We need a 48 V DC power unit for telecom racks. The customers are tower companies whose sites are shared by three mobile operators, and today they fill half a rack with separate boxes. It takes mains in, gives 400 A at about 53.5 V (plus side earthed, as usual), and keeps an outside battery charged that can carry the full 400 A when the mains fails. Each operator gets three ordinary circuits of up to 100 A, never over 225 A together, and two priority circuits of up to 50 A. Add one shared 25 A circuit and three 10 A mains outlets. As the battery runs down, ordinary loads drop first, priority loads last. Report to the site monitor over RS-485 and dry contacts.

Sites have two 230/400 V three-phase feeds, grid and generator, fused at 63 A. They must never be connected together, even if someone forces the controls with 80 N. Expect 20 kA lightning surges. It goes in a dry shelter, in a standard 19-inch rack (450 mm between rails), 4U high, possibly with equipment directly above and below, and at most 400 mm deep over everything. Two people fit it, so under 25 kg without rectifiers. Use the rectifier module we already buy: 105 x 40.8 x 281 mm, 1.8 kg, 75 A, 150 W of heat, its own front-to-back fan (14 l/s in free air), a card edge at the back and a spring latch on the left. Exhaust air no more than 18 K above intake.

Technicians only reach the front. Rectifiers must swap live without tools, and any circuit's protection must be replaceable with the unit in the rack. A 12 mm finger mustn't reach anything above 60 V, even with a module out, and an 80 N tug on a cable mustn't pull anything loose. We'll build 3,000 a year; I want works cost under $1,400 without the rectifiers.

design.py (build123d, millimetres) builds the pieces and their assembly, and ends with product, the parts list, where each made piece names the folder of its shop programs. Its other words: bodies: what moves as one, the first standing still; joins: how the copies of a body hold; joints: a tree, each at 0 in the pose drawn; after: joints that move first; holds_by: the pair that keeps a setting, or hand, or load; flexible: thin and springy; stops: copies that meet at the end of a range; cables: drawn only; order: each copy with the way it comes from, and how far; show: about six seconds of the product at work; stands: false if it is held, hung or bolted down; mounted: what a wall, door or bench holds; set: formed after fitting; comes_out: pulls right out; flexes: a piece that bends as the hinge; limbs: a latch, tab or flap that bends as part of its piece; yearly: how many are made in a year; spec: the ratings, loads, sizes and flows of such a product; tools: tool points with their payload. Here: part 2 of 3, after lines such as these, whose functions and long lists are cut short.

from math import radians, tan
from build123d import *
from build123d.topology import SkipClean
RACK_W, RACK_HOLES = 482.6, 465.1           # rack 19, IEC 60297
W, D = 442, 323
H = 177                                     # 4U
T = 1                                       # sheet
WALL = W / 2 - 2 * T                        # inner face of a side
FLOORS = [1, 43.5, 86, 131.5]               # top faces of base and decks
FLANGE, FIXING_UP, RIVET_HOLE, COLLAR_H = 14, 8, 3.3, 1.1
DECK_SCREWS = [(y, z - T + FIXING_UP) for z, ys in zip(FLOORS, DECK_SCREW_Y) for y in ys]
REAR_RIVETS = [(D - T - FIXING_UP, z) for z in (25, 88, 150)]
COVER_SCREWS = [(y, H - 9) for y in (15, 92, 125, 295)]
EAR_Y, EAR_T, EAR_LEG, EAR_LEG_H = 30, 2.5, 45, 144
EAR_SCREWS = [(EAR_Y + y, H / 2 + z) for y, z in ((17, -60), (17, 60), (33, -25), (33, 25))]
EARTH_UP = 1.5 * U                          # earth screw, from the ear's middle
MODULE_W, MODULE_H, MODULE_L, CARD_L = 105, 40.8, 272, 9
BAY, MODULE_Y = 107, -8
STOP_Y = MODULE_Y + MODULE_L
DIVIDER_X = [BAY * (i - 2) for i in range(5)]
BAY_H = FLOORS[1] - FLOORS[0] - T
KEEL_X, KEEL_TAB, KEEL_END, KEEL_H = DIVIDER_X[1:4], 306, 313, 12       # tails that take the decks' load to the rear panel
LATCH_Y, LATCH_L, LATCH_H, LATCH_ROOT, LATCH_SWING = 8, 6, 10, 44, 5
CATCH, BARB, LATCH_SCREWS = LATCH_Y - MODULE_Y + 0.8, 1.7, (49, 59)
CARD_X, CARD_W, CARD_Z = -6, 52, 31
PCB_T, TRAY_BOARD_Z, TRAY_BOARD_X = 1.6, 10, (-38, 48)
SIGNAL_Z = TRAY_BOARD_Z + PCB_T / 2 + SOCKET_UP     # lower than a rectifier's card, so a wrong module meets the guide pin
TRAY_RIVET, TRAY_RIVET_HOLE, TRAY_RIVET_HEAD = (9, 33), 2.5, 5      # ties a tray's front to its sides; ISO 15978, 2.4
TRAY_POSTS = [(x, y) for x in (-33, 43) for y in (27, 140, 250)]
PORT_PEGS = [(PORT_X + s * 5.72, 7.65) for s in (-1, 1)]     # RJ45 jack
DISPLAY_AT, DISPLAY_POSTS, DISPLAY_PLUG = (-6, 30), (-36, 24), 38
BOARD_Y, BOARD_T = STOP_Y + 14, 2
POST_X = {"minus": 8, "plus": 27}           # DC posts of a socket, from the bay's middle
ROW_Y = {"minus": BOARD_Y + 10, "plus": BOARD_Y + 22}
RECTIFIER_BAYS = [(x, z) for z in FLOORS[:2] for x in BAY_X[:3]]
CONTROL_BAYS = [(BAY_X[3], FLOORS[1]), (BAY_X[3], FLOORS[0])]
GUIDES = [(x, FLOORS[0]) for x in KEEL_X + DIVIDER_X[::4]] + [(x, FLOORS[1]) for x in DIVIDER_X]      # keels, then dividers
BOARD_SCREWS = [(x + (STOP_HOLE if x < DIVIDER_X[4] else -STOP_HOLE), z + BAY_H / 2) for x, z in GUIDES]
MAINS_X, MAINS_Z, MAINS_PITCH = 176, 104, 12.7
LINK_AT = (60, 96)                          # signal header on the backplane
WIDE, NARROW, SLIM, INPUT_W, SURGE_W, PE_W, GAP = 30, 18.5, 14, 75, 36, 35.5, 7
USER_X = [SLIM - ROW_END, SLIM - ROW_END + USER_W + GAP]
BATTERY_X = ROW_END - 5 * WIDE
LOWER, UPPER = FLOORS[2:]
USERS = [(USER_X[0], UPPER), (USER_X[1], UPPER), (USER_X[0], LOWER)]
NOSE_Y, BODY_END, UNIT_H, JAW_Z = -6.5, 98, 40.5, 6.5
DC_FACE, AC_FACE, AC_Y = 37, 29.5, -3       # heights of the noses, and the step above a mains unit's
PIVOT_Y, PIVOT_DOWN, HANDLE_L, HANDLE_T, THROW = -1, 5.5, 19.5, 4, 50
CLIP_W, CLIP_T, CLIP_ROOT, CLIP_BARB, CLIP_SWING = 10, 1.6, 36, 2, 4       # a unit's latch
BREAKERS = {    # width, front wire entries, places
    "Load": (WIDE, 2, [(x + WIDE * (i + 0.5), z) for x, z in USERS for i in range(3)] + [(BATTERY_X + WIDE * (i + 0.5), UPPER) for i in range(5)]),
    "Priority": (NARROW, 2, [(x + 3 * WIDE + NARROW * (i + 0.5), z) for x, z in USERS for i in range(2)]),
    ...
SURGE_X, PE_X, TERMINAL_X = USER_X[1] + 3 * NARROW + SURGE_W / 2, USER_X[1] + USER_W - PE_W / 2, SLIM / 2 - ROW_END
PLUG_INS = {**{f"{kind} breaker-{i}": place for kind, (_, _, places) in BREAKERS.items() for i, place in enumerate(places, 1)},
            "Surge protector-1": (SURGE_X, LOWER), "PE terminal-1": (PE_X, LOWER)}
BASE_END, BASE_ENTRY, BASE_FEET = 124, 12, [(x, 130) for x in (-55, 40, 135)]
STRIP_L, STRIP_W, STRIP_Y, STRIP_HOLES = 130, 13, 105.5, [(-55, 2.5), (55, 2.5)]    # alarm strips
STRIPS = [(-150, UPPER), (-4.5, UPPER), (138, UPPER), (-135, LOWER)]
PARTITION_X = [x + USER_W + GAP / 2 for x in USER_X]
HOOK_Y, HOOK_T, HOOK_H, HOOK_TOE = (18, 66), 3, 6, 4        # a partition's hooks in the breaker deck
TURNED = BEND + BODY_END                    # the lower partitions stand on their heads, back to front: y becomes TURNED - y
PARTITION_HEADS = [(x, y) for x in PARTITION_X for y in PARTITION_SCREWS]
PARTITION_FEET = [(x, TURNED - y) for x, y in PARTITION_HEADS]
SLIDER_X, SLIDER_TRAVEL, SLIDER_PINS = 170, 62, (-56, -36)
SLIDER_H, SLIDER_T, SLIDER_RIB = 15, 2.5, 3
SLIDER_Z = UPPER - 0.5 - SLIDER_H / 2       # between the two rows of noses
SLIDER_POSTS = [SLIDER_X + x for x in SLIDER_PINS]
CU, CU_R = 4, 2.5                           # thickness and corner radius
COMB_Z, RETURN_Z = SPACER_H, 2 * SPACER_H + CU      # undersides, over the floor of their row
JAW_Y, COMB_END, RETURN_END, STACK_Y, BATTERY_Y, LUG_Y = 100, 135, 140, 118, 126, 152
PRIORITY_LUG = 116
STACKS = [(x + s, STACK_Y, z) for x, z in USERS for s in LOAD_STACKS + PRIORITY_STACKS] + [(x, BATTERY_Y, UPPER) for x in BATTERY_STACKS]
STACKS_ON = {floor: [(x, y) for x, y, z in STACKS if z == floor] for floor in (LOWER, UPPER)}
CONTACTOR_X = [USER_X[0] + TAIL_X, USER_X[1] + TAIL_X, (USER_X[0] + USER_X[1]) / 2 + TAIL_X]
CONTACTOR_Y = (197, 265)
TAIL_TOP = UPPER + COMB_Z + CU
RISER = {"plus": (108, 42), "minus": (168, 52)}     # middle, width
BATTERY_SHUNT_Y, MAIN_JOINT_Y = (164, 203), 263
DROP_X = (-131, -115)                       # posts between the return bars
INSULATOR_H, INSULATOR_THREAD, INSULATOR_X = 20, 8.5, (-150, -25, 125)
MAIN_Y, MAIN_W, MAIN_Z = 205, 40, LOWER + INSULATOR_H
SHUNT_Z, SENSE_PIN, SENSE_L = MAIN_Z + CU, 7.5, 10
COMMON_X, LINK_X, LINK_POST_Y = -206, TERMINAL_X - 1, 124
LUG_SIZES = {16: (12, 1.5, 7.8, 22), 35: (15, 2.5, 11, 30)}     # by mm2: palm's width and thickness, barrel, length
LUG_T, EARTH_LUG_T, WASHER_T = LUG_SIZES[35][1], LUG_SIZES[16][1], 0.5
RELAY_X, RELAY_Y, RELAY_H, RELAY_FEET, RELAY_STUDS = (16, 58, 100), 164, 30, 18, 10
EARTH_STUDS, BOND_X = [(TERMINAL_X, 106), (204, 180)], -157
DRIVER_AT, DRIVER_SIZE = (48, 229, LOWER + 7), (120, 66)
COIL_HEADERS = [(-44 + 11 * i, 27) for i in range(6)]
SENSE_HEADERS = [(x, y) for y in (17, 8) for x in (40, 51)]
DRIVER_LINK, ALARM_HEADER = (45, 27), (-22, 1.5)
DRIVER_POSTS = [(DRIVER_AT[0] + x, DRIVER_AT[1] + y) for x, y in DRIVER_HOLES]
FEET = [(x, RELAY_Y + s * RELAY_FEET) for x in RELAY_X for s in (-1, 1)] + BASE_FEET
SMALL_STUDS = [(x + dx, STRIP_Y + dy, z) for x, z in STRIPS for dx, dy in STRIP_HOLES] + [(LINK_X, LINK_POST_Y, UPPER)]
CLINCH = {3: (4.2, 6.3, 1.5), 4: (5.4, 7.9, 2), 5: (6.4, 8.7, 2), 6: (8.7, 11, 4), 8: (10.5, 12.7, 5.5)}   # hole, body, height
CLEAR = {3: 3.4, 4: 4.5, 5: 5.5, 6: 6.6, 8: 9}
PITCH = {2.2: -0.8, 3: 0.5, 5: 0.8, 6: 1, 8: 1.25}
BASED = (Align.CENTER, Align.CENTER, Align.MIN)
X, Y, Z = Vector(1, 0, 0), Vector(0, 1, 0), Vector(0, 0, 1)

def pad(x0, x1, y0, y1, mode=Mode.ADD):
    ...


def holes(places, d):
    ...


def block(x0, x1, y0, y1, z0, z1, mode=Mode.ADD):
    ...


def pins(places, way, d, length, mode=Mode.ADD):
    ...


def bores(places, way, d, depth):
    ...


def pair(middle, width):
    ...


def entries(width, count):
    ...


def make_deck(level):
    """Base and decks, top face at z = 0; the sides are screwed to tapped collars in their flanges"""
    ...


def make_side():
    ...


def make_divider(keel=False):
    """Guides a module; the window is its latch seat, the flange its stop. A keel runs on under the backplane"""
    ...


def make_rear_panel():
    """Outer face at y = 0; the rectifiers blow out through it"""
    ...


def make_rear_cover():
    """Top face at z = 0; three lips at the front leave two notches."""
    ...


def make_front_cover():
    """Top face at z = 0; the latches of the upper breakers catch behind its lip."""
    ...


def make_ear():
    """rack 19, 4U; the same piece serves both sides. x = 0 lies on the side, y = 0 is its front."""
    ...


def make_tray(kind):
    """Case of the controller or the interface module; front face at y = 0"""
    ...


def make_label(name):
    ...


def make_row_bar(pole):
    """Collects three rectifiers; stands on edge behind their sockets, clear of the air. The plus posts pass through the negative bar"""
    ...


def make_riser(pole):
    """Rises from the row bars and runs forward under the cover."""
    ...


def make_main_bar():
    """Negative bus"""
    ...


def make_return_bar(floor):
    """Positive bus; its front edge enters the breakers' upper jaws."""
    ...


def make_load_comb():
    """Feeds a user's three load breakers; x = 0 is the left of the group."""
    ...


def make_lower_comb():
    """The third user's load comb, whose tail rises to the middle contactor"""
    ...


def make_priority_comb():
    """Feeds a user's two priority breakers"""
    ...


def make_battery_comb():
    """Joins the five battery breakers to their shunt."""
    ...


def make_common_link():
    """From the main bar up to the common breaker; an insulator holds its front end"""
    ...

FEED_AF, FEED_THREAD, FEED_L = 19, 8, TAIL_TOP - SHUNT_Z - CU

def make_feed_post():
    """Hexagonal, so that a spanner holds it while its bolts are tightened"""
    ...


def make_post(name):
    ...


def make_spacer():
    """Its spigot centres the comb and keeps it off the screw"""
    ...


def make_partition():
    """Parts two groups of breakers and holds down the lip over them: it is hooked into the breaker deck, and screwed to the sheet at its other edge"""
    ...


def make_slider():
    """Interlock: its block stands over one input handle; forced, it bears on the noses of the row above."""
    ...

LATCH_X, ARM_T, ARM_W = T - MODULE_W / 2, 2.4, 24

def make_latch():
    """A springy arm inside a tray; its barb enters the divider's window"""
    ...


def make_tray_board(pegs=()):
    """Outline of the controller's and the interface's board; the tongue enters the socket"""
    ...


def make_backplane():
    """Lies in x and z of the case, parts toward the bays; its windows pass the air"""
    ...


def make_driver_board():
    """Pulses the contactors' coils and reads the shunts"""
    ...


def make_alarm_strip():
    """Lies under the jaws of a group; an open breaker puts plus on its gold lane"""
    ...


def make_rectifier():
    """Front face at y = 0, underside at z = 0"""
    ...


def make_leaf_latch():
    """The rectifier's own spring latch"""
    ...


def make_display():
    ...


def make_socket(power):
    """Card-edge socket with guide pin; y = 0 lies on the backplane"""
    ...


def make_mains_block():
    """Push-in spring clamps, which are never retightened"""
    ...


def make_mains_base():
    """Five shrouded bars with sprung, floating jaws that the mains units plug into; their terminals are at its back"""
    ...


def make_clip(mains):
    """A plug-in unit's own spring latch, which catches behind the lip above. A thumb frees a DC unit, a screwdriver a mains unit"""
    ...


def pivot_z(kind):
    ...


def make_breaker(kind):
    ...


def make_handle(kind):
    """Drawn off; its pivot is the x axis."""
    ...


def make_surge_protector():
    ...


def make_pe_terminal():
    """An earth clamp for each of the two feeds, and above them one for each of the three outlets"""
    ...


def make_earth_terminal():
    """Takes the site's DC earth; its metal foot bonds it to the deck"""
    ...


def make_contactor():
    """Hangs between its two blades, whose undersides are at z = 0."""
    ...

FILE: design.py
def make_relay():
    """"""
    with BuildPart() as p:
        with BuildSketch():
            SlotCenterToCenter(2 * RELAY_FEET, 11, rotation=90)
            holes([(0, -RELAY_FEET), (0, RELAY_FEET)], CLEAR[4])
        extrude(amount=3)
        with BuildSketch():
            RectangleRounded(38, 24, 3)
        extrude(amount=RELAY_H)
        pins([(s * RELAY_STUDS, 0, RELAY_H) for s in (-1, 1)], Z, 6, 10)
        block(8, 16, 12, 15, 6, 12)         # coil plug
    return p.part

def make_shunt(width, span, across):
    """Copper ends, a thinner resistance between them, and two sense pins."""
    with BuildPart() as p:
        with BuildSketch():
            RectangleRounded(width, span + 24, 2)
            holes([(x, s * span / 2) for x in across for s in (-1, 1)], CLEAR[8])
        extrude(amount=CU)
        block(-width, width, -5, 5, CU - 1.5, CU, Mode.SUBTRACT)
        pins([(0, s * SENSE_PIN, CU) for s in (-1, 1)], Z, 2, 3)
    return p.part


def make_sense_resistor():
    """Sits on a shunt's pin, so that its lead carries under 2 mA in any fault"""
    with BuildPart() as p:
        pins([(-2.5, 0, 2)], X, 3.5, SENSE_L + 2.5)
        bores([(0, 0, 0)], Z, 2.04, 3)
    return p.part


def make_insulator():
    """"""
    with BuildPart() as p:
        with BuildSketch():
            RegularPolygon(9.5, 6, major_radius=False)
        extrude(amount=INSULATOR_H)
        bores([(0, 0, 0)], Z, 6, INSULATOR_THREAD)
        bores([(0, 0, INSULATOR_H)], -Z, 6, INSULATOR_THREAD)
    return p.part


def make_link_insulator():
    """"""
    with BuildPart() as p:
        with BuildSketch():
            RegularPolygon(4, 6, major_radius=False)
        extrude(amount=COMB_Z)
        bores([(0, 0, 0)], Z, 3, 5.5)
        pins([(0, 0, COMB_Z)], Z, 3, 8)
    return p.part


def make_lug(stud, mm2):
    """Ring at the origin, barrel along +y."""
    palm, t, barrel, length = LUG_SIZES[mm2]
    with BuildPart() as p:
        with BuildSketch():
            Circle(palm / 2)
            pad(-palm / 2, palm / 2, 0, 13)
            holes([(0, 0)], stud + 0.4)
        extrude(amount=t)
        pins([(0, 11, barrel / 2 + 0.1)], Y, barrel, length - 11)
    return p.part


def make_bolt(d, length):
    """DIN 6921 flange bolt."""
    flats, rim, head = {6: (10, 14.2, 6.6), 8: (13, 18, 8.1)}[d]
    with BuildPart() as p:
        with BuildSketch():
            RegularPolygon(flats / 2, 6, major_radius=False)
        extrude(amount=head)
        pins([(0, 0, 0)], Z, rim, 1.4)
        pins([(0, 0, 0)], -Z, d, length)
    return p.part


def make_screw(d, length):
    """ISO 7045 pan head."""
    rim, head = {3: (5.6, 2.4), 4: (8, 3.1), 5: (9.5, 3.7)}[d]
    with BuildPart() as p:
        Cylinder(rim / 2, head, align=BASED)
        fillet(p.edges().sort_by(Axis.Z)[-1], head / 2)
        pins([(0, 0, 0)], -Z, d, length)
        with Locations(Pos(0, 0, head), Pos(0, 0, head) * Rot(0, 0, 90)):
            Box(d, d / 4, head, mode=Mode.SUBTRACT)
    return p.part


def make_sunk_screw(d, rim, length):
    with BuildPart() as p:
        with BuildSketch(Plane.XZ):
            Polygon((0, 0), (0, -length), (d / 2, -length), (d / 2, (d - rim) / 2), (rim / 2, 0), align=None)
        revolve(axis=Axis.Z)
        with Locations(Rot(0, 0, 0), Rot(0, 0, 90)):
            Box(d, d / 4, d / 2, mode=Mode.SUBTRACT)
    return p.part


def make_nut(d, thin=False):
    """ISO 4032, or ISO 4035."""
    flats, height = {3: (5.5, 2.4), 4: (7, 2 if thin else 3.2), 5: (8, 4.7), 6: (10, 5.2)}[d]
    with BuildPart() as p:
        with BuildSketch():
            RegularPolygon(flats / 2, 6, major_radius=False)
            holes([(0, 0)], d)
        extrude(amount=height)
    return p.part


def make_clinch_nut(d):
    shank, body, height = CLINCH[d]
    with BuildPart() as p:
        Cylinder(body / 2, height, align=BASED)
        pins([(0, 0, 0)], -Z, shank, 0.9)
        Hole(d / 2)
    return p.part


def make_tube(d, bore, length):
    """Standoffs and studs without their flush heads or weld rims, washers without wave or teeth"""
    with BuildPart() as p:
        Cylinder(d / 2, length, align=BASED)
        if bore:
            Hole(bore / 2)
    return p.part


def make_rivet():
    """Blind rivet as set through two sheets."""
    with BuildPart() as p:
        with BuildSketch(Plane.XZ):
            Polygon((0.9, 0.9), (0.9, -5.5), (1.6, -5.5), (2.3, -3), (2.3, -2 * T), (1.6, -2 * T), (1.6, 0), (3.2, 0), (3.2, 0.3), (1.8, 0.9), align=None)
        revolve(axis=Axis.Z)
    return p.part


def make_sunk_rivet():
    """Countersunk blind rivet as set."""
    with BuildPart() as p:
        with BuildSketch(Plane.XZ):
            Polygon((0.7, 0), (0.7, -5.5), (1.2, -5.5), (1.8, -3), (1.8, -2.1), (1.2, -2.1), (1.2, -0.75), (TRAY_RIVET_HEAD / 2, 0), align=None)
        revolve(axis=Axis.Z)
    return p.part


# ---- Places

def at(x, y, z, way=Z, turn=0):
    return Plane((x, y, z), z_dir=way).location * Rot(0, 0, turn)


def on_sides(places, x, way=1):
    return [at(s * x, y, z, way * s * X) for s in (-1, 1) for y, z in places]


DIVIDERS = [Pos(x, 0, z + BAY_H / 2) * Rot(0, 180 * (x == DIVIDER_X[4]), 0) for x, z in GUIDES]
MINUS_PAIR, PLUS_PAIR = pair(*RISER["minus"]), pair(*RISER["plus"])
RELAY_POLES = [(x + s * RELAY_STUDS, RELAY_Y, LOWER + RELAY_H) for x in RELAY_X for s in (-1, 1)]
PRIORITY_BOLTS = [(x + PRIORITY_LUG, LUG_Y, z + COMB_Z + CU) for x, z in USERS]
ROW_BOLTS = [(x, ROW_Y[pole], z + CARD_Z) for pole in ROW_Y for z in FLOORS[:2] for x in pair(*RISER[pole])]
JOINTS = [      # M8 through two bars: the bar that carries the nut, and the top of the joint
    *[("Main bar-1", (x, MAIN_Y, SHUNT_Z + CU)) for x in CONTACTOR_X],
    *[("Main bar-1", (x, MAIN_JOINT_Y, TAIL_TOP)) for x in MINUS_PAIR],
    *[("Negative riser-1", (x, BATTERY_SHUNT_Y[1], TAIL_TOP + CU)) for x in MINUS_PAIR],
    *[("Battery comb-1", (x, BATTERY_SHUNT_Y[0], TAIL_TOP + CU)) for x in MINUS_PAIR],
    *[(bar, (x, CONTACTOR_Y[0], TAIL_TOP + CU)) for bar, x in zip(("Load comb-1", "Load comb-2", "Lower comb-1"), CONTACTOR_X)],
    *[("Return bar-1", (x, LUG_Y, UPPER + RETURN_Z + 2 * CU)) for x in PLUS_PAIR]]
NUTS_M6 = [
    *[(f"{'Negative' if i < 4 else 'Positive'} row bar-{i // 2 % 2 + 1}", at(*p, -Y)) for i, p in enumerate(ROW_BOLTS)],
    *[(f"Priority comb-{i + 1}", at(x, y, z - CU, -Z)) for i, (x, y, z) in enumerate(PRIORITY_BOLTS)],
    *[("Lower return bar-1", at(x, LUG_Y, LOWER + RETURN_Z, -Z)) for x in DROP_X],
    ("Main bar-1", at(COMMON_X, MAIN_Y, MAIN_Z, -Z))]
FEED_LUGS = [at(x, CONTACTOR_Y[1], TAIL_TOP + CU, turn=turn) for x, turn in zip(CONTACTOR_X, (-40, 80, -25))]
LUGS = [at(*p, turn=turn) for p, turn in zip(RELAY_POLES + PRIORITY_BOLTS, (97, 30, 10, 0, 0, -20, -25, -30, -83))]
LUGS[0] *= Pos(0, 0, LUG_T) * Rot(0, 180, 0)        # barrel down, toward the lower comb
EARTH_LUGS = [at(*EARTH_STUDS[1], LOWER, turn=180), at(*EARTH_STUDS[1], LOWER + EARTH_LUG_T)]
SHUNTS = [Pos(x, (CONTACTOR_Y[1] + MAIN_Y) / 2, SHUNT_Z) for x in CONTACTOR_X] + [Pos(RISER["minus"][0], sum(BATTERY_SHUNT_Y) / 2, TAIL_TOP)]
SENSE_TAPS = [[shunt * at(0, s * SENSE_PIN, CU, turn=turn) for s in (-1, 1)] for shunt, turn in zip(SHUNTS, (0, 0, 0, 180))]
POST_SEATS = [at(x + POST_X[pole], ROW_Y[pole] + CU, z + CARD_Z, Y) for pole in ROW_Y for x, z in RECTIFIER_BAYS]
STACK_SEATS = {floor: [at(x, y, floor + RETURN_Z + CU) for x, y in places] for floor, places in STACKS_ON.items()}
LUG_SEATS = [at(x, y, z + LUG_T) for x, y, z in RELAY_POLES] + [at(x, y, LOWER + EARTH_LUG_T * i) for i, (x, y) in enumerate(EARTH_STUDS, 1)] + [at(BOND_X, LUG_Y, LOWER + RETURN_Z + CU)]
EARTH_AT = (-RACK_HOLES / 2, H / 2 + EARTH_UP)
HANDLES = {kind: [Pos(x, PIVOT_Y, z + pivot_z(kind)) for x, z in places] for kind, (_, _, places) in BREAKERS.items()}


def copies(piece, places):
    return [place * piece for place in places]


def in_row(piece, kind):
    return copies(piece, [Pos(x, 0, z) for x, z in BREAKERS[kind][2]])


if __name__ == "__main__":
    ear, dc_clip, mains_clip = make_ear(), make_clip(False), make_clip(True)
    bays, control = ([Pos(x, MODULE_Y, z) for x, z in places] for places in (RECTIFIER_BAYS, CONTROL_BAYS))
    assembly = Compound(children=[
        Pos(0, 0, FLOORS[0]) * make_deck(0),  # Base-1
        Pos(0, 0, FLOORS[1]) * make_deck(1),  # Bay deck-1
        Pos(0, 0, LOWER) * make_deck(2),  # Distribution deck-1
        Pos(0, 0, UPPER) * make_deck(3),  # Breaker deck-1
        *copies(make_side(), [Pos(s * (WALL + T / 2), 0, 0) for s in (-1, 1)]),  # Side

        *copies(make_divider(keel=True), DIVIDERS[:3]),  # Keel
        *copies(make_divider(), DIVIDERS[3:]),  # Divider
        Pos(0, D - T, 0) * make_rear_panel(),  # Rear panel-1
        Pos(0, 0, H) * make_rear_cover(),  # Rear cover-1
        Pos(0, 0, H) * make_front_cover(),  # Front cover-1
        Pos(-WALL - T, EAR_Y, H / 2) * Rot(0, 180, 0) * ear,  # Ear-1
        Pos(WALL + T, EAR_Y, H / 2) * ear,  # Ear-2
        *copies(make_label("Rating label"), [Pos(x, 35.5, H) for x in (-165, -92.5)]),  # Rating label
        *copies(make_label("Warning label"), [Pos(x, y, H) for x in (-27.5, 30) for y in (23, 45.5)]),  # Warning label
        Pos(192, 19, H) * make_label("Heat label"),  # Heat label-1
        *copies(make_partition(), [Pos(x, TURNED, UPPER - T) * Rot(180, 0, 0) for x in PARTITION_X] + [Pos(x, 0, UPPER) for x in PARTITION_X]),  # Partition
        Pos(SLIDER_X, AC_Y, SLIDER_Z) * make_slider(),  # Interlock slider-1
        *copies(make_row_bar("minus"), [Pos(0, ROW_Y["minus"], z + CARD_Z) for z in FLOORS[:2]]),  # Negative row bar
        *copies(make_row_bar("plus"), [Pos(0, ROW_Y["plus"], z + CARD_Z) for z in FLOORS[:2]]),  # Positive row bar
        Pos(0, 0, TAIL_TOP - CU) * make_riser("minus"),  # Negative riser-1
        Pos(0, 0, UPPER + RETURN_Z + CU) * make_riser("plus"),  # Positive riser-1
        Pos(0, 0, MAIN_Z) * make_main_bar(),  # Main bar-1
        Pos(0, 0, UPPER + RETURN_Z) * make_return_bar(UPPER),  # Return bar-1
        Pos(0, 0, LOWER + RETURN_Z) * make_return_bar(LOWER),  # Lower return bar-1
        *copies(make_load_comb(), [Pos(x, 0, UPPER + COMB_Z) for x in USER_X]),  # Load comb
        Pos(USER_X[0], 0, LOWER + COMB_Z) * make_lower_comb(),  # Lower comb-1

        *copies(make_priority_comb(), [Pos(x, 0, z + COMB_Z) for x, z in USERS]),  # Priority comb
        Pos(0, 0, UPPER + COMB_Z) * make_battery_comb(),  # Battery comb-1
        Pos(0, 0, SHUNT_Z) * make_common_link(),  # Common link-1
        *copies(make_feed_post(), [Pos(x, CONTACTOR_Y[1], SHUNT_Z + CU) for x in CONTACTOR_X]),  # Feed post
        *copies(make_post("Return post"), [Pos(x, LUG_Y, LOWER + RETURN_Z + CU) for x in DROP_X]),  # Return post
        Pos(BOND_X, LUG_Y, LOWER) * make_post("Earth post"),  # Earth post-1
        *copies(make_spacer(), [at(*p) for p in STACKS] + [at(x, y, z + RETURN_Z, -Z) for x, y, z in STACKS]),  # Spacer
        Pos(0, BOARD_Y + BOARD_T, 0) * Rot(90, 0, 0) * make_backplane(),  # Backplane-1
        Pos(DRIVER_AT) * make_driver_board(),  # Driver board-1
        *copies(make_alarm_strip(), [Pos(x, STRIP_Y, z) for x, z in STRIPS]),  # Alarm strip
        *copies(make_rectifier(), bays),  # Rectifier
        *copies(make_leaf_latch(), bays),  # Rectifier latch
        control[0] * make_tray("Controller"),  # Controller tray-1
        control[1] * make_tray("Interface"),  # Interface tray-1
        control[0] * Pos(0, 0, TRAY_BOARD_Z) * make_tray_board(PORT_PEGS),  # Controller board-1
        control[1] * Pos(0, 0, TRAY_BOARD_Z) * make_tray_board(),  # Interface board-1
        *copies(make_latch(), control),  # Tray latch
        control[0] * make_display(),  # Display-1
        *copies(make_socket(True), [Pos(x, BOARD_Y, z + CARD_Z) for x, z in RECTIFIER_BAYS]),  # Power socket
        *copies(make_socket(False), [Pos(x, BOARD_Y, z + SIGNAL_Z) for x, z in CONTROL_BAYS]),  # Signal socket
        Pos(MAINS_X, BOARD_Y, MAINS_Z) * make_mains_block(),  # Mains terminal block-1
        *in_row(make_breaker("Load"), "Load"),  # Load breaker
        *in_row(make_breaker("Priority"), "Priority"),  # Priority breaker
        *in_row(make_breaker("Common"), "Common"),  # Common breaker
        *in_row(make_breaker("Outlet"), "Outlet"),  # Outlet breaker
        *in_row(make_breaker("Main"), "Main"),  # Main breaker
        *in_row(make_breaker("Standby"), "Standby"),  # Standby breaker
        *copies(make_handle("Load"), HANDLES["Load"]),  # Load toggle
        *copies(make_handle("Priority"), HANDLES["Priority"]),  # Priority toggle
        *copies(make_handle("Common"), HANDLES["Common"]),  # Common toggle
        *copies(make_handle("Outlet"), HANDLES["Outlet"]),  # Outlet toggle
        *copies(make_handle("Main"), HANDLES["Main"]),  # Main toggle
        *copies(make_handle("Standby"), HANDLES["Standby"]),  # Standby toggle
        Pos(SURGE_X, 0, LOWER) * make_surge_protector(),  # Surge protector-1
        Pos(PE_X, 0, LOWER) * make_pe_terminal(),  # PE terminal-1
        *in_row(dc_clip, "Load"),  # Load latch
        *in_row(dc_clip, "Priority"),  # Priority latch
        *in_row(dc_clip, "Common"),  # Common latch
        *in_row(mains_clip, "Outlet"),  # Outlet latch
        *in_row(mains_clip, "Main"),  # Main latch
        *in_row(mains_clip, "Standby"),  # Standby latch
        Pos(SURGE_X, 0, LOWER) * mains_clip,  # Surge latch-1
        Pos(PE_X, 0, LOWER) * mains_clip,  # PE latch-1
        Pos(0, 0, LOWER) * make_mains_base(),  # Mains socket base-1
        Pos(TERMINAL_X, 0, LOWER) * make_earth_terminal(),  # Earth terminal-1
        *copies(make_contactor(), [Pos(x, sum(CONTACTOR_Y) / 2, TAIL_TOP) for x in CONTACTOR_X]),  # Load contactor
        *copies(make_relay(), [Pos(x, RELAY_Y, LOWER) for x in RELAY_X]),  # Priority contactor
        *copies(make_shunt(25, CONTACTOR_Y[1] - MAIN_Y, [0]), SHUNTS[:3]),  # User shunt
        SHUNTS[3] * make_shunt(RISER["minus"][1], BATTERY_SHUNT_Y[1] - BATTERY_SHUNT_Y[0], pair(0, RISER["minus"][1])),  # Battery shunt-1
        *copies(make_insulator(), [Pos(x, MAIN_Y, LOWER) for x in INSULATOR_X]),  # Insulator
        Pos(LINK_X, LINK_POST_Y, UPPER) * make_link_insulator(),  # Link insulator-1
        *copies(make_sense_resistor(), sum(SENSE_TAPS, [])),  # Sense resistor
        *copies(make_lug(8, 35), FEED_LUGS),  # Feed lug
        *copies(make_lug(6, 35), LUGS),  # Lug
        *copies(make_lug(6, 16), EARTH_LUGS),  # Earth lug
        *copies(make_bolt(8, 16), [at(*p) for _, p in JOINTS]),  # Bar bolt
        *copies(make_clinch_nut(8), [at(x, y, z - 2 * CU, -Z) for _, (x, y, z) in JOINTS]),  # Clinch nut M8
        *copies(make_bolt(8, 16), [at(x, CONTACTOR_Y[1], z, way) for z, way in ((SHUNT_Z, -Z), (TAIL_TOP + CU + LUG_T, Z)) for x in CONTACTOR_X]),  # Bar bolt
        *copies(make_bolt(6, 12), [at(x, y + 2 * CU, z, Y) for x, y, z in ROW_BOLTS] + [at(x, y, z + LUG_T) for x, y, z in PRIORITY_BOLTS]
                + [at(x, MAIN_Y, SHUNT_Z) for x in INSULATOR_X] + [at(COMMON_X, MAIN_Y, SHUNT_Z + CU)]),  # Short bolt
        *copies(make_bolt(6, 55), [at(x, LUG_Y, UPPER + RETURN_Z + CU) for x in DROP_X]),  # Return bolt
        *copies(make_clinch_nut(6), [place for _, place in NUTS_M6]),  # Clinch nut M6
        *copies(make_tube(10, 5.3, WASHER_T), POST_SEATS + STACK_SEATS[UPPER] + STACK_SEATS[LOWER]),  # Spring washer
        *copies(Pos(0, 0, WASHER_T) * make_screw(5, 12), POST_SEATS),  # Post screw
        *copies(Pos(0, 0, WASHER_T) * make_screw(5, 35), STACK_SEATS[UPPER]),  # Stack screw
        *copies(make_clinch_nut(5), [at(x, y, UPPER - T, -Z) for x, y in STACKS_ON[UPPER]]),  # Clinch nut M5
        *copies(make_tube(5, 0, 40), [at(x, y, LOWER - T) for x, y in STACKS_ON[LOWER]]),  # Stack stud
        *copies(Pos(0, 0, WASHER_T) * make_nut(5), STACK_SEATS[LOWER]),  # Stack nut
        *copies(make_tube(6, 0, 8), [at(x, MAIN_Y, LOWER) for x in INSULATOR_X]),  # Insulator stud
        *copies(make_tube(6, 0, 12), [at(x, y, LOWER) for x, y in EARTH_STUDS]),  # Earth stud
        at(BOND_X, LUG_Y, LOWER) * make_tube(6, 0, 40),  # Bond stud-1
        *copies(make_tube(3, 0, 6), [at(x, y, z - T) for x, y, z in SMALL_STUDS]),  # Small stud
        *copies(make_nut(3), [at(x, y, z + PCB_T) for x, y, z in SMALL_STUDS[:-1]] + [at(LINK_X, LINK_POST_Y, TAIL_TOP)]),  # Small nut
        *copies(make_tube(12, 6.4, WASHER_T), LUG_SEATS),  # Lug washer
        *copies(Pos(0, 0, WASHER_T) * make_nut(6), LUG_SEATS),  # Lug nut
        *copies(make_tube(4, 0, 10), [at(x, y, LOWER - T) for x, y in FEET]),  # Foot stud
        *copies(make_nut(4), [at(x, y, LOWER + 3) for x, y in FEET]),  # Foot nut
        *copies(make_tube(4.2, 3, BOARD_Y - STOP_Y), [at(x, STOP_Y, z, Y) for x, z in BOARD_SCREWS]),  # Backplane standoff
        *copies(make_screw(3, 8), [at(x, BOARD_Y + BOARD_T, z, Y) for x, z in BOARD_SCREWS]),  # Backplane screw
        *copies(make_tube(4.2, 3, 8), [at(x, y, LOWER - T) for x, y in DRIVER_POSTS]),  # Driver standoff
        *copies(make_screw(3, 6), [at(x, y, DRIVER_AT[2] + PCB_T) for x, y in DRIVER_POSTS] + [bay * at(x, y, TRAY_BOARD_Z + PCB_T) for bay in control for x, y in TRAY_POSTS]
                + [control[0] * at(x, 6 + PCB_T, DISPLAY_AT[1], Y) for x in DISPLAY_POSTS]),  # Board screw
        *copies(make_tube(4.2, 3, TRAY_BOARD_Z), [bay * Pos(post) for bay in control for post in TRAY_POSTS]),  # Tray standoff
        *copies(make_tube(4.2, 3, 6), [control[0] * at(x, 0, DISPLAY_AT[1], Y) for x in DISPLAY_POSTS]),  # Display standoff
        *copies(make_rivet(), on_sides(REAR_RIVETS, WALL + T) + [at(x, D - T, FIXING_UP, Y) for x in KEEL_X]),  # Rivet
        *copies(make_clinch_nut(3), on_sides(COVER_SCREWS, WALL, -1)),  # Clinch nut M3
        *copies(make_screw(3, 4), on_sides(DECK_SCREWS, WALL + T + 0.4) + on_sides(COVER_SCREWS, W / 2 + 0.4)),  # Cover screw
        *copies(make_tube(6, 3.2, 0.4), on_sides(DECK_SCREWS, WALL + T) + on_sides(COVER_SCREWS, W / 2)),  # Toothed washer
        *copies(make_clinch_nut(4), on_sides(EAR_SCREWS, WALL, -1)),  # Clinch nut M4
        *copies(make_sunk_screw(4, 8.96, 6), on_sides(EAR_SCREWS, WALL + T + EAR_T)),  # Ear screw
        *copies(make_sunk_screw(2.2, 4.4, 9.5), [at(x, y, LOWER - T, -Z) for x, y in PARTITION_FEET] + [at(x, y, H) for x, y in PARTITION_HEADS]
                + [bay * at(-MODULE_W / 2, y, BAY_H / 2, -X) for bay in control for y in LATCH_SCREWS]),  # Tapping screw
        *copies(make_sunk_rivet(), [bay * place for bay in control for place in on_sides([TRAY_RIVET], MODULE_W / 2)]),  # Tray rivet
        *copies(make_tube(4.2, 3.2, 3), [at(x, AC_Y, SLIDER_Z, -Y) for x in SLIDER_POSTS]),  # Slider standoff
        *copies(make_tube(7, 4.3, 0.7), [at(x, AC_Y + 0.2 - SLIDER_T, SLIDER_Z, -Y) for x in SLIDER_POSTS]),  # Wave washer
        *copies(make_tube(7, 3.2, 0.5), [at(x, AC_Y - 3, SLIDER_Z, -Y) for x in SLIDER_POSTS]),  # Slider washer
        *copies(make_screw(3, 8), [at(x, AC_Y - 3.5, SLIDER_Z, -Y) for x in SLIDER_POSTS]),  # Slider screw
        at(EARTH_AT[0], EAR_Y, EARTH_AT[1], -Y) * make_nut(4, thin=True),  # Earth lock nut-1
        at(EARTH_AT[0], EAR_Y - 3.5, EARTH_AT[1], -Y) * make_screw(4, 6),  # Earth screw-1
    ])



def cable(d, colour, *points, body="frame", ends=None):
    """ends: the ways in which it leaves its first point and reaches its last."""
    p = [Vector(q) for q in points]
    first, last = ends or (p[1] - p[0], p[-1] - p[-2])
    ways = [first, *[b - a for a, b in zip(p, p[2:])], last]
    return {"d": d, "finish": colour + " plastic", "through": [[body, tuple(q), tuple(w.normalized())] for q, w in zip(p, ways)]}


def mouth(lug, mm2):
    _, _, d, length = LUG_SIZES[mm2]
    return (lug * Pos(0, length, d / 2)).position


def lead(start, way, end):
    return cable(DC_D, "blue", mouth(start, 35), *way, mouth(end, 35), ends=(start.y_axis.direction, -end.y_axis.direction))


def plug(header, x=0):
    """The way down into a pin of a header on the driver board."""
    pin = Vector(DRIVER_AT) + Vector(header) + (x, 0, PCB_T)
    return pin + (0, -3, 20), pin + 8 * Z, pin


def twin(ends, way, header):
    """Two signal wires to a header of the driver board."""
    return [cable(1.2, colour, end, *[Vector(p) + (0, 0, s) for p in way], *plug(header, s)) for end, s, colour in zip(ends, (-1.25, 1.25), ("red", "black"))]


def taps(shunt):
    return [(tap * Pos(SENSE_L, 0, 2)).position for tap in SENSE_TAPS[shunt]]


BLOCK_POLES = [MAINS_X + e for e in entries(5 * MAINS_PITCH, 5)]
CORES, EARTH, BLOCK_Y, BOARD_MID = ("brown", "black", "grey", "light blue"), "green", BOARD_Y - 20, sum(CONTACTOR_Y) / 2
DC_D, AC_D = 9.5, 7.5       # 35 mm2 and 16 mm2, extra-fine strand with thin 125 C insulation

PRIORITY_LEADS = [          # from a feed post to its small contactor, and from there to the comb
    (FEED_LUGS[0], [(-137, 303, 153), (-104, 306, 146), (-79, 291, 143), (-71, 265, 145), (-82, 226, 157),
                    (-74, 203, 166), (-52, 191, 169), (-27, 196, 165), (3, 222, 147), (28, 219, 130)], LUGS[2]),
    (FEED_LUGS[2], [(-76, 312, 155), (-45, 305, 151), (-20, 266, 145), (-9, 233, 134)], LUGS[1]),
    (FEED_LUGS[1], [(-116, 270, 169), (-137, 260, 170), (-148, 240, 167), (-145, 218, 166), (-113, 169, 167),
                    (-54, 166, 169), (22, 209, 164), (54, 230, 151), (79, 223, 131)], LUGS[4]),
    (LUGS[0], [], LUGS[8]),
    (LUGS[3], [(59, 222, 131), (37, 231, 150), (3, 216, 167), (-46, 211, 165)], LUGS[6]),
    (LUGS[5], [(124, 224, 134), (101, 240, 149), (74, 224, 157)], LUGS[7])]
ALARM_LEADS = [             # from the four strips and the surge protector
    ((STRIPS[0][0], STRIP_Y + 6, UPPER + 4), [(-146, 138, 136), (-95, 141, 130), (-20, 142, 128), (-8, 185, 114)]),
    ((STRIPS[1][0], STRIP_Y + 6, UPPER + 4), [(-5, 138, 135), (-6, 165, 128), (-5, 188, 114)]),
    ((STRIPS[2][0], STRIP_Y + 6, UPPER + 4), [(140, 138, 135), (80, 142, 130), (37, 150, 128), (37, 188, 114)]),
    ((STRIPS[3][0], STRIP_Y + 6, LOWER + 4), [(-133, 135, 89), (-70, 141, 89), (-14, 160, 92), (-12, 180, 112), (-8, 195, 114)]),
    ((SURGE_X, BASE_END, LOWER + BASE_ENTRY), [(4, 134, 98), (-8, 150, 100), (-9, 178, 112), (-4, 195, 114)])]

cables = [
    *[lead(*route) for route in PRIORITY_LEADS],
    *[cable(AC_D, c, (x, BASE_END, LOWER + BASE_ENTRY), (x, 220, LOWER + BASE_ENTRY), (x, BLOCK_Y, MAINS_Z), ends=(Y, Y)) for c, x in zip(CORES, BLOCK_POLES)],
    cable(AC_D, EARTH, mouth(EARTH_LUGS[0], 16), (BLOCK_POLES[4], BASE_END, LOWER + BASE_ENTRY), ends=(-Y, -Y)),
    cable(AC_D, EARTH, mouth(EARTH_LUGS[1], 16), (BLOCK_POLES[4], BLOCK_Y, MAINS_Z), ends=(Y, Y)),
    *[w for x, h in zip(CONTACTOR_X, COIL_HEADERS) for w in twin([(x + 26, BOARD_MID + s, TAIL_TOP - 17) for s in (-2, 2)], [(x + 33, 234, 122), (x + 36, 242, 103), (-10, 244, 104)], h)],
    *[w for x, h in zip(RELAY_X, COIL_HEADERS[3:]) for w in twin([(x + 12 + s, RELAY_Y + 15, LOWER + 9) for s in (-2, 2)], [(x + 11, 186, 97), (x + 2, 200, 101), (x - 5, 230, 102)], h)],
    *[w for i, (x, h) in enumerate(zip(CONTACTOR_X, SENSE_HEADERS)) for w in twin(taps(i), [(x + 20, 235, 115), (x + 30, 240, 104), (x + 44, 238, 102), (10, 240, 110)], h)],
    *twin(taps(3), [(145, 183, 153), (125, 184, 150), (106, 200, 135), (102, 225, 114)], SENSE_HEADERS[3]),
    *[cable(1.2, "white", start, *way, *plug(ALARM_HEADER, 2.5 * (i - 2))) for i, (start, way) in enumerate(ALARM_LEADS)],
    # Link and display leads have four cores each, and the plugs on all signal leads are left out
    cable(4, "grey", (LINK_AT[0], BOARD_Y, LINK_AT[1]), (LINK_AT[0], BOARD_Y - 12, LINK_AT[1] + 2), (80, 261, 114),
          *[Vector(DRIVER_AT) + Vector(DRIVER_LINK) + (PCB_T + z) * Z for z in (10, 0)]),
    cable(2.5, "grey", *[Vector(CONTROL_BAYS[0][0] + DISPLAY_AT[0], MODULE_Y + y, CONTROL_BAYS[0][1] + z)
                         for y, z in ((6 + PCB_T, DISPLAY_AT[1]), (25, DISPLAY_AT[1]), (DISPLAY_PLUG, 22), (DISPLAY_PLUG, TRAY_BOARD_Z + PCB_T))], body="controller")]


# ---- Product

def n(name, *numbers):
    """Names of copies: n("Pin", 3) is Pin-3, n("Pin", 1, 4) is Pin-1 to Pin-4."""
    return [f"{name}-{i}" for i in range(numbers[0], numbers[-1] + 1)]


def put(names, way=Z, travel=120):
    return {"put": names, "from": tuple(way), "travel": travel}


def hooked(names):
    """Lowered, then pushed back until the hooks grip."""
    return {"put": names, "path": [[0, -HOOK_TOE, 0], [0, 0, 120]]}


def fitted(host, inserts, side, way=Z, travel=150):
    """Inserts are pressed into their host on the bench; then it goes in."""
    return [{"group": host, "steps": [{"put": [host]}, put(inserts, side, 45)]}, put(["@" + host], way, travel)]


def with_nuts(bar, side=-Z, way=Z):
    return fitted(bar, [nut for nut, host in PRESSED if host == bar], side, way)


def made(name, material, finish):
    return {name: {"folder": name.lower().replace(" ", "_"), "material": material, "finish": finish}}


def thread(male, d, start, end):
    return {"male": male, "d": d, "pitch": PITCH[d], "from": start, "to": end}


def hardware(name, male, d, z0, z1):
    return {"bought": name, "material": "steel", "finish": "zinc steel", "threads": [thread(male, d, [0, 0, z0], [0, 0, z1])]}


def unit(name, finish, grams, **more):
    return {"bought": name, "material": "PA6-GF30 V0", "finish": finish, "grams": grams, **more}


GUIDE_NAMES = n("Keel", 1, 3) + n("Divider", 1, 7)
DECK_INSERTS = n("Stack stud", 1, 4) + n("Foot stud", 1, 9) + n("Driver standoff", 1, 4) + n("Small stud", 7, 8)
WELD_STUDS = n("Insulator stud", 1, 3) + n("Earth stud", 1, 2) + ["Bond stud-1"]        # M6 can't be clinched in this sheet
UPPER_STUDS = n("Small stud", 1, 6) + ["Small stud-9"]
SIDE_NUTS = [n("Clinch nut M3", 4 * i + 1, 4 * i + 4) + n("Clinch nut M4", 4 * i + 1, 4 * i + 4) for i in range(2)]
PRESSED = [*[(f"Clinch nut M8-{i}", bar) for i, (bar, _) in enumerate(JOINTS, 1)], *[(f"Clinch nut M6-{i}", bar) for i, (bar, _) in enumerate(NUTS_M6, 1)],
           *[(part, "Breaker deck-1") for part in n("Clinch nut M5", 1, 10) + UPPER_STUDS], *[(stud, "Distribution deck-1") for stud in DECK_INSERTS],
           *[(nut, f"Side-{i}") for i, nuts in enumerate(SIDE_NUTS, 1) for nut in nuts],
           *zip(n("Backplane standoff", 1, 10), GUIDE_NAMES), *[(post, "Controller tray-1") for post in n("Tray standoff", 1, 6) + n("Display standoff", 1, 2)],
           *[(post, "Interface tray-1") for post in n("Tray standoff", 7, 12)]]
DECKS = dict(zip(FLOORS, ("Base-1", "Bay deck-1", "Distribution deck-1", "Breaker deck-1")))
SHUNT_NAMES = n("User shunt", 1, 3) + ["Battery shunt-1"]
ON_INPUT = [n(name, 1, 2) for name in ("Slider standoff", "Wave washer", "Slider washer", "Slider screw")]
UNITS = {copy.lower().replace("-", " "): (copy, place) for copy, place in PLUG_INS.items()}
CLIPS = {name: f"{copy.split()[0]} latch-{name.split()[-1]}" for name, (copy, _) in UNITS.items()}
ON_BACKPLANE = n("Power socket", 1, 6) + n("Signal socket", 1, 2) + ["Mains terminal block-1"]
STICKERS = n("Rating label", 1, 2) + n("Warning label", 1, 4) + ["Heat label-1"]
TRAYS = ["Controller", "Interface"]
MODULES = {**{f"rectifier {i}": (f"Rectifier-{i}", place) for i, place in enumerate(RECTIFIER_BAYS, 1)},
           **{kind.lower(): (f"{kind} tray-1", place) for kind, place in zip(TRAYS, CONTROL_BAYS)}}
SWITCHES = [(kind, i, place.position) for kind, places in HANDLES.items() for i, place in enumerate(places, 1)]
TRAY_STEPS = [[{"put": [f"{kind} tray-1"]}, put(n("Tray standoff", 6 * i + 1, 6 * i + 6), -Z, 20),
               {"put": [f"Tray latch-{i + 1}"], "path": [[3.2, 0, 0], [0, 12, 0], [0, 0, 40]]},
               {"put": [f"{kind} board-1"], "path": [[0, 0, 0.2], [0, 6, 0], [0, 0, 2], [1.5, 6, 0], [0, 0, 40]]}, put(n("Board screw", 6 * i + 5, 6 * i + 10), Z, 50),
               put(n("Tapping screw", 2 * i + 9, 2 * i + 10) + n("Tray rivet", 2 * i + 1), -X, 20), put(n("Tray rivet", 2 * i + 2), X, 20)] for i, kind in enumerate(TRAYS)]
TRAY_STEPS[0].insert(2, put(n("Display standoff", 1, 2), -Y, 30))
TRAY_STEPS[0] += [{"put": ["Display-1"], "path": [[0, 20, 0], [0, 0, 30]]}, {"put": n("Board screw", 17, 18), "path": [[0, 12, 0], [0, 0, 30]]}]
RECTIFIER = "hot-swap rectifier module 230 V to 53.5 V 75 A, with fan 40 x 28 12 V 14 W 30 CFM 700 Pa"
BREAKER_NAMES = {"Load": ("plug-in DC circuit breaker 80 V 125 A with alarm contact", 150), "Priority": ("plug-in DC circuit breaker 80 V 63 A with alarm contact", 110),
                 "Common": ("plug-in DC circuit breaker 80 V 32 A with alarm contact", 80), "Outlet": ("plug-in circuit breaker 1P+N 230 V 16 A", 100),
                 "Main": ("plug-in circuit breaker 4P 400 V 63 A, keyed, with threads for an interlock", 420),
                 "Standby": ("plug-in circuit breaker 4P 400 V 63 A", 420)}
SURGE = "plug-in surge protector 3P+N 385 V 30 kA with thermal disconnector and alarm contact"
PE_BLOCK = "plug-in earth terminal block, 2 ways of 16 mm2 and 3 of 4 mm2"
BARS = ["Negative row bar", "Positive row bar", "Negative riser", "Positive riser", "Main bar", "Return bar", "Lower return bar",
        "Load comb", "Lower comb", "Priority comb", "Battery comb", "Common link", "Return post", "Earth post"]
PIECES = [
    *[made(name, "galvanised steel DX51D", "zinc steel") for name in ("Base", "Bay deck", "Distribution deck", "Breaker deck", "Side", "Keel", "Divider", "Rear panel", "Controller tray", "Interface tray")],
    made("Rear cover", "steel DC01", "#b4bcc2 paint"), made("Front cover", "steel DC01", "#1b1e20 paint"), made("Ear", "mild steel S235", "zinc steel"),
    made("Rating label", "PET", "#d5dde8 plastic"), made("Warning label", "PET", "#d5dde8 plastic"), made("Heat label", "PET", "#e0b830 plastic"),
    *[made(name, "PC-ABS V0", "black plastic") for name in ("Partition", "Tray latch")], *[made(name, "PBT-GF30 V0", "black plastic") for name in ("Interlock slider", "Spacer")],
    *[made(name, "copper", "tin") for name in BARS], *[made(name, "FR4", "green plastic") for name in ("Backplane", "Driver board", "Alarm strip", "Controller board", "Interface board")],
    *[{f"{kind} breaker": unit(name, "#1b1e20 plastic", grams), f"{kind} toggle": unit(name, "black plastic", 3),
       f"{kind} latch": unit(name, "black plastic", 1, flexible=True)} for kind, (name, grams) in BREAKER_NAMES.items()]]

product = {
    "name": "Embedded 48 V DC power subrack",
    "yearly": 3000,
    "pieces": {
        **{name: piece for group in PIECES for name, piece in group.items()},
        "Feed post": {**made("Feed post", "copper", "tin")["Feed post"], "threads": [thread(False, FEED_THREAD, [0, 0, 0], [0, 0, FEED_L])]},
        "Main breaker": unit(BREAKER_NAMES["Main"][0], "#1b1e20 plastic", BREAKER_NAMES["Main"][1], threads=[
            thread(False, 3, *[[x - BATTERY_X - INPUT_W / 2, AC_Y + y, SLIDER_Z - LOWER] for y in (0, 6)]) for x in SLIDER_POSTS]),
        "Rectifier": unit(RECTIFIER, "dark grey paint", 1800, material="galvanised steel"),
        "Rectifier latch": unit(RECTIFIER, "stainless steel", 3, material="stainless spring steel 301", flexible=True),      # part of the rectifier: six fans in all
        "Display": unit("LCD module 128 x 32 I2C 3.3 V 0.1 W", "#27343c plastic", 8, material="glass"),
        "Power socket": unit("card-edge power connector 100 A with guide pin", "black plastic", 45, threads=[
            thread(False, 5, [POST_X[pole], ROW_Y[pole] - BOARD_Y, 0], [POST_X[pole], ROW_Y[pole] - BOARD_Y - 10, 0]) for pole in POST_X]),
        "Signal socket": unit("card-edge signal connector with guide pin", "black plastic", 20),
        "Mains terminal block": unit("push-in PCB terminal block 5 way 1000 V 76 A", "green plastic", 60),
        "Mains socket base": unit("touch-proof busbar socket base 3P+N+PE 400 V 100 A for plug-in breakers, with coding rib", "grey plastic", 420),
        "Surge protector": unit(SURGE, "grey plastic", 220), "Surge latch": unit(SURGE, "black plastic", 1, flexible=True),
        "PE terminal": unit(PE_BLOCK, "green plastic", 90), "PE latch": unit(PE_BLOCK, "black plastic", 1, flexible=True),
        "Earth terminal": unit("earth terminal block 35 mm2 with bonding foot", "green plastic", 50),
        "Load contactor": unit("latching contactor 80 V 250 A, coil 12 V", "black plastic", 300),
        "Priority contactor": unit("latching contactor 80 V 125 A, coil 12 V", "black plastic", 130,
                                   threads=[thread(True, 6, [s * RELAY_STUDS, 0, RELAY_H], [s * RELAY_STUDS, 0, RELAY_H + 10]) for s in (-1, 1)]),
        "User shunt": unit("current shunt 400 A 25 mV", "tin", 70, material="copper"),
        "Battery shunt": unit("current shunt 500 A 25 mV", "tin", 100, material="copper"),
        "Sense resistor": unit("flameproof resistor 33k 0.25 W in a sleeved solder terminal", "black plastic", 0.5, material="brass"),
        "Insulator": unit("post insulator M6 x 20", "#8a2a20 plastic", 16, threads=[
            thread(False, 6, [0, 0, z], [0, 0, z + s * INSULATOR_THREAD]) for z, s in ((0, 1), (INSULATOR_H, -1))]),
        "Link insulator": unit("insulating spacer M3 x 11, female and male", "#8a2a20 plastic", 2, threads=[
            thread(False, 3, [0, 0, 0], [0, 0, 5.5]), thread(True, 3, [0, 0, COMB_Z], [0, 0, COMB_Z + 8])]),
        "Feed lug": unit("crimp ring terminal M8 35 mm2", "tin", 13, material="copper"),
        "Lug": unit("crimp ring terminal M6 35 mm2", "tin", 13, material="copper"),
        "Earth lug": unit("crimp ring terminal M6 16 mm2", "tin", 6, material="copper"),
        **{name: {**hardware(f"weld stud ISO 13918 PT M6x{length}", True, 6, 1.5, length), "finish": "copper"} for name, length in (("Insulator stud", 8), ("Earth stud", 12), ("Bond stud", 40))},
        "Slider standoff": {"bought": "spacer sleeve 3.2 x 4.2 x 3", "material": "brass", "finish": "nickel"},
        "Bar bolt": hardware("serrated flange bolt DIN 6921 M8x16", True, 8, 0, -16),
        "Short bolt": hardware("serrated flange bolt DIN 6921 M6x12", True, 6, 0, -12),
        "Return bolt": hardware("serrated flange bolt DIN 6921 M6x55", True, 6, -37, -55),
        "Clinch nut M8": hardware("self-clinching nut M8", False, 8, CLINCH[8][2], -0.9),
        "Tapping screw": hardware("countersunk tapping screw ISO 7050 ST2.2x9.5", True, 2.2, -1.1, -9.5),
        "Toothed washer": {"bought": "toothed earthing washer DIN 6798 A M3", "material": "spring steel", "finish": "zinc steel"},
        "Wave washer": {"bought": "wave spring washer 4.3 x 7 x 0.15, 6 N", "material": "stainless spring steel 301", "finish": "stainless steel", "flexible": True},
        "Tray rivet": {"bought": "countersunk blind rivet ISO 15978 2.4x6", "material": "aluminium", "finish": "aluminium", "set": True},
        "Rivet": {"bought": "blind rivet ISO 15979 3.2x6", "material": "steel", "finish": "zinc steel", "set": True},
        **{f"Clinch nut M{d}": {"bought": f"CLINCH M{d}"} for d in (3, 4, 5, 6)},
        **{name: {"bought": size} for name, size in {
            "Spring washer": "DIN137 M5", "Lug washer": "DIN137 M6", "Slider washer": "ISO7089 M3", "Lug nut": "ISO4032 M6", "Stack nut": "ISO4032 M5", "Foot nut": "ISO4032 M4",
            "Post screw": "ISO7045 M5x12", "Stack screw": "ISO7045 M5x35", "Backplane screw": "ISO7045 M3x8", "Earth screw": "ISO7045 M4x6",
            "Board screw": "ISO7045 M3x6", "Cover screw": "ISO7045 M3x4", "Slider screw": "ISO7045 M3x8", "Ear screw": "ISO10642 M4x6",
            "Stack stud": "STUD M5x40", "Foot stud": "STUD M4x10", "Small stud": "STUD M3x6", "Small nut": "ISO4032 M3",
            "Backplane standoff": "STANDOFF M3x14", "Driver standoff": "STANDOFF M3x8",
            "Tray standoff": "STANDOFF M3x10", "Display standoff": "STANDOFF M3x6", "Earth lock nut": "ISO4035 M4"}.items()}},
    "bodies": {"frame": ["Base-1"], "interlock": ["Interlock slider-1"],
               **{f"{body} {i}": [f"{piece}-{i}"] for i in range(1, 7) for body, piece in (("rectifier", "Rectifier"), ("latch", "Rectifier latch"))},
               **{kind.lower(): [copy for step in steps for copy in step["put"]] for kind, steps in zip(TRAYS, TRAY_STEPS)},
               **{name: [copy] for name, (copy, _) in UNITS.items()}, "main breaker 1": sum(ON_INPUT, ["Main breaker-1"]),
               **{f"{name} clip": [clip] for name, clip in CLIPS.items()},
               **{f"{kind} toggle {i}".lower(): [f"{kind} toggle-{i}"] for kind, i, _ in SWITCHES}},
    "joins": [*[[insert, host, "press"] for insert, host in PRESSED],       # self-clinching: the host's metal flows into an undercut
              *[[part, "Backplane-1", "solder"] for part in ON_BACKPLANE],
              *[[f"Sense resistor-{i + 1}", SHUNT_NAMES[i // 2], "solder"] for i in range(8)],
              *[[guide, DECKS[z + up], "weld"] for guide, (_, z) in zip(GUIDE_NAMES, GUIDES) for up in (0, BAY_H + T)],     # by laser at the tabs, before the next deck goes on
              *[[stud, "Distribution deck-1", "weld"] for stud in WELD_STUDS],      # capacitor discharge, which leaves the underside flat
              *[[label, "Front cover-1", "glue"] for label in STICKERS]],
    "joints": [
        *[{"name": name, "type": "slide", "on": "frame", "moves": name, "at": [x, 0, z], "axis": [0, -1, 0], "range": [0, JAW_Y + 10], "comes_out": True,
           "after": {f"{name} latch": CLIP_SWING, **({"interlock": SLIDER_TRAVEL} if name == "standby breaker 1" else {})}} for name, (_, (x, z)) in UNITS.items()],
        *[{"name": f"{name} latch", "type": "hinge", "on": name, "moves": f"{name} clip", "at": [x, CLIP_ROOT, z + UNIT_H - CLIP_T / 2], "axis": [1, 0, 0],
           "range": [0, CLIP_SWING], "flexes": CLIPS[name]} for name, (_, (x, z)) in UNITS.items()],
        {"name": "interlock", "type": "slide", "on": "main breaker 1", "moves": "interlock", "at": [SLIDER_X, AC_Y, SLIDER_Z], "axis": [-1, 0, 0],
         "range": [0, SLIDER_TRAVEL], "holds_by": ["Wave washer-1", "Interlock slider-1"]},
        *[{"name": f"{kind} {i}".lower(), "type": "hinge", "on": f"{kind} breaker {i}".lower(), "moves": f"{kind} toggle {i}".lower(), "at": tuple(pivot), "axis": [-1, 0, 0],
           "range": [0, THROW], "holds_by": [f"{kind} toggle-{i}", f"{kind} breaker-{i}"],
           **({"after": {"interlock": SLIDER_TRAVEL}} if kind == "Standby" else {})} for kind, i, pivot in SWITCHES],
        *[{"name": name, "type": "slide", "on": "frame", "moves": name, "at": [x, 0, z], "axis": [0, -1, 0], "range": [0, MODULE_L + CARD_L],
           "comes_out": True, "after": {f"{name} latch": LATCH_SWING}} for name, (_, (x, z)) in MODULES.items()],
        *[{"name": f"rectifier {i} latch", "type": "hinge", "on": f"rectifier {i}", "moves": f"latch {i}", "at": [x + LATCH_X, MODULE_Y + LATCH_ROOT, z + BAY_H / 2],
           "axis": [0, 0, 1], "range": [0, LATCH_SWING], "flexes": f"Rectifier latch-{i}"} for i, (x, z) in enumerate(RECTIFIER_BAYS, 1)]],
    "limbs": [{"name": f"{kind.lower()} latch", "of": f"Tray latch-{i}", "box": [[LATCH_X - 4, -8, 0], [LATCH_X + 4, LATCH_ROOT, BAY_H]],
               "at": [x + LATCH_X + ARM_T / 2, MODULE_Y + LATCH_ROOT, z + BAY_H / 2], "axis": [0, 0, 1], "range": [0, LATCH_SWING]}
              for i, (kind, (x, z)) in enumerate(zip(TRAYS, CONTROL_BAYS), 1)],
    "stops": [{"joint": "interlock", "at": 0, "between": ["Interlock slider-1", "Slider standoff-1"]},
              {"joint": "interlock", "at": SLIDER_TRAVEL, "between": ["Interlock slider-1", "Slider standoff-2"]},
              *[{"joint": name, "at": 0, "between": [copy, DECKS[z]]} for name, (copy, (_, z)) in UNITS.items()],
              *[{"joint": name, "at": 0, "between": [case, GUIDE_NAMES[GUIDES.index((x - BAY / 2, z))]]} for name, (case, (x, z)) in MODULES.items()]],
    "cables": cables,
    "order": [
        {"put": ["Base-1"]}, *[step for guide in GUIDE_NAMES[:5] for step in with_nuts(guide, -Y)], put(["Bay deck-1"]),
        *[step for guide in GUIDE_NAMES[5:] for step in with_nuts(guide, -Y)],
        {"group": "deck", "steps": [{"put": ["Distribution deck-1"]}, put(WELD_STUDS, Z, 45), put(DECK_INSERTS, -Z, 45)]}, put(["@deck"]),
        put(n("Partition", 1, 2)), {"put": n("Tapping screw", 1, 4), "path": [[0, 0, -15], [0, -120, 0]]},       # from the empty bays, with an angle driver
        fitted("Backplane-1", ON_BACKPLANE, -Y)[0], {"put": ["@Backplane-1"], "path": [[0, 16, 0], [0, 0, 130]]},
        put(n("Backplane screw", 1, 10), Y, 60),
        *with_nuts("Negative row bar-1", -Y, Y), *with_nuts("Negative row bar-2", -Y, Y), put(n("Spring washer", 1, 6), Y, 60), put(n("Post screw", 1, 6), Y, 60),
        *with_nuts("Positive row bar-1", -Y, Y), *with_nuts("Positive row bar-2", -Y, Y), put(n("Spring washer", 7, 12), Y, 60), put(n("Post screw", 7, 12), Y, 60),
        put(["Driver board-1", "Mains socket base-1", "Alarm strip-4", "Earth terminal-1", "Earth post-1", "Earth lug-1"] + n("Insulator", 1, 3) + n("Priority contactor", 1, 3)),
        put(n("Board screw", 1, 4) + n("Foot nut", 1, 9) + n("Small nut", 7, 8) + ["Earth lug-2"]),     # the six mains and earth leads are laid now, with both ends open from above
        *with_nuts("Main bar-1"), put(n("Short bolt", 12, 14) + n("Lug", 1, 6)), put(n("Lug washer", 1, 8)), put(n("Lug nut", 1, 8)),

        *[step for i in (1, 2, 3) for step in ({"group": f"feed {i}", "steps": [{"put": [f"User shunt-{i}"]}, put([f"Feed post-{i}"] + n("Sense resistor", 2 * i - 1, 2 * i)),
                                                                                put([f"Bar bolt-{14 + i}"], -Z, 30)]}, put([f"@feed {i}"]))], put(n("Bar bolt", 1, 3)),
        *with_nuts("Negative riser-1"), put(n("Short bolt", 1, 4), Y, 60), put(n("Bar bolt", 4, 5)),
        put(n("Spacer", 9, 12)), *with_nuts("Lower comb-1"), *with_nuts("Priority comb-3"), put(["Lug-9"]), put(["Short bolt-11"]),
        put(n("Spacer", 23, 26)), *with_nuts("Lower return bar-1"), put(n("Spring washer", 23, 26) + ["Lug washer-9"]), put(n("Stack nut", 1, 4) + ["Lug nut-9"]),
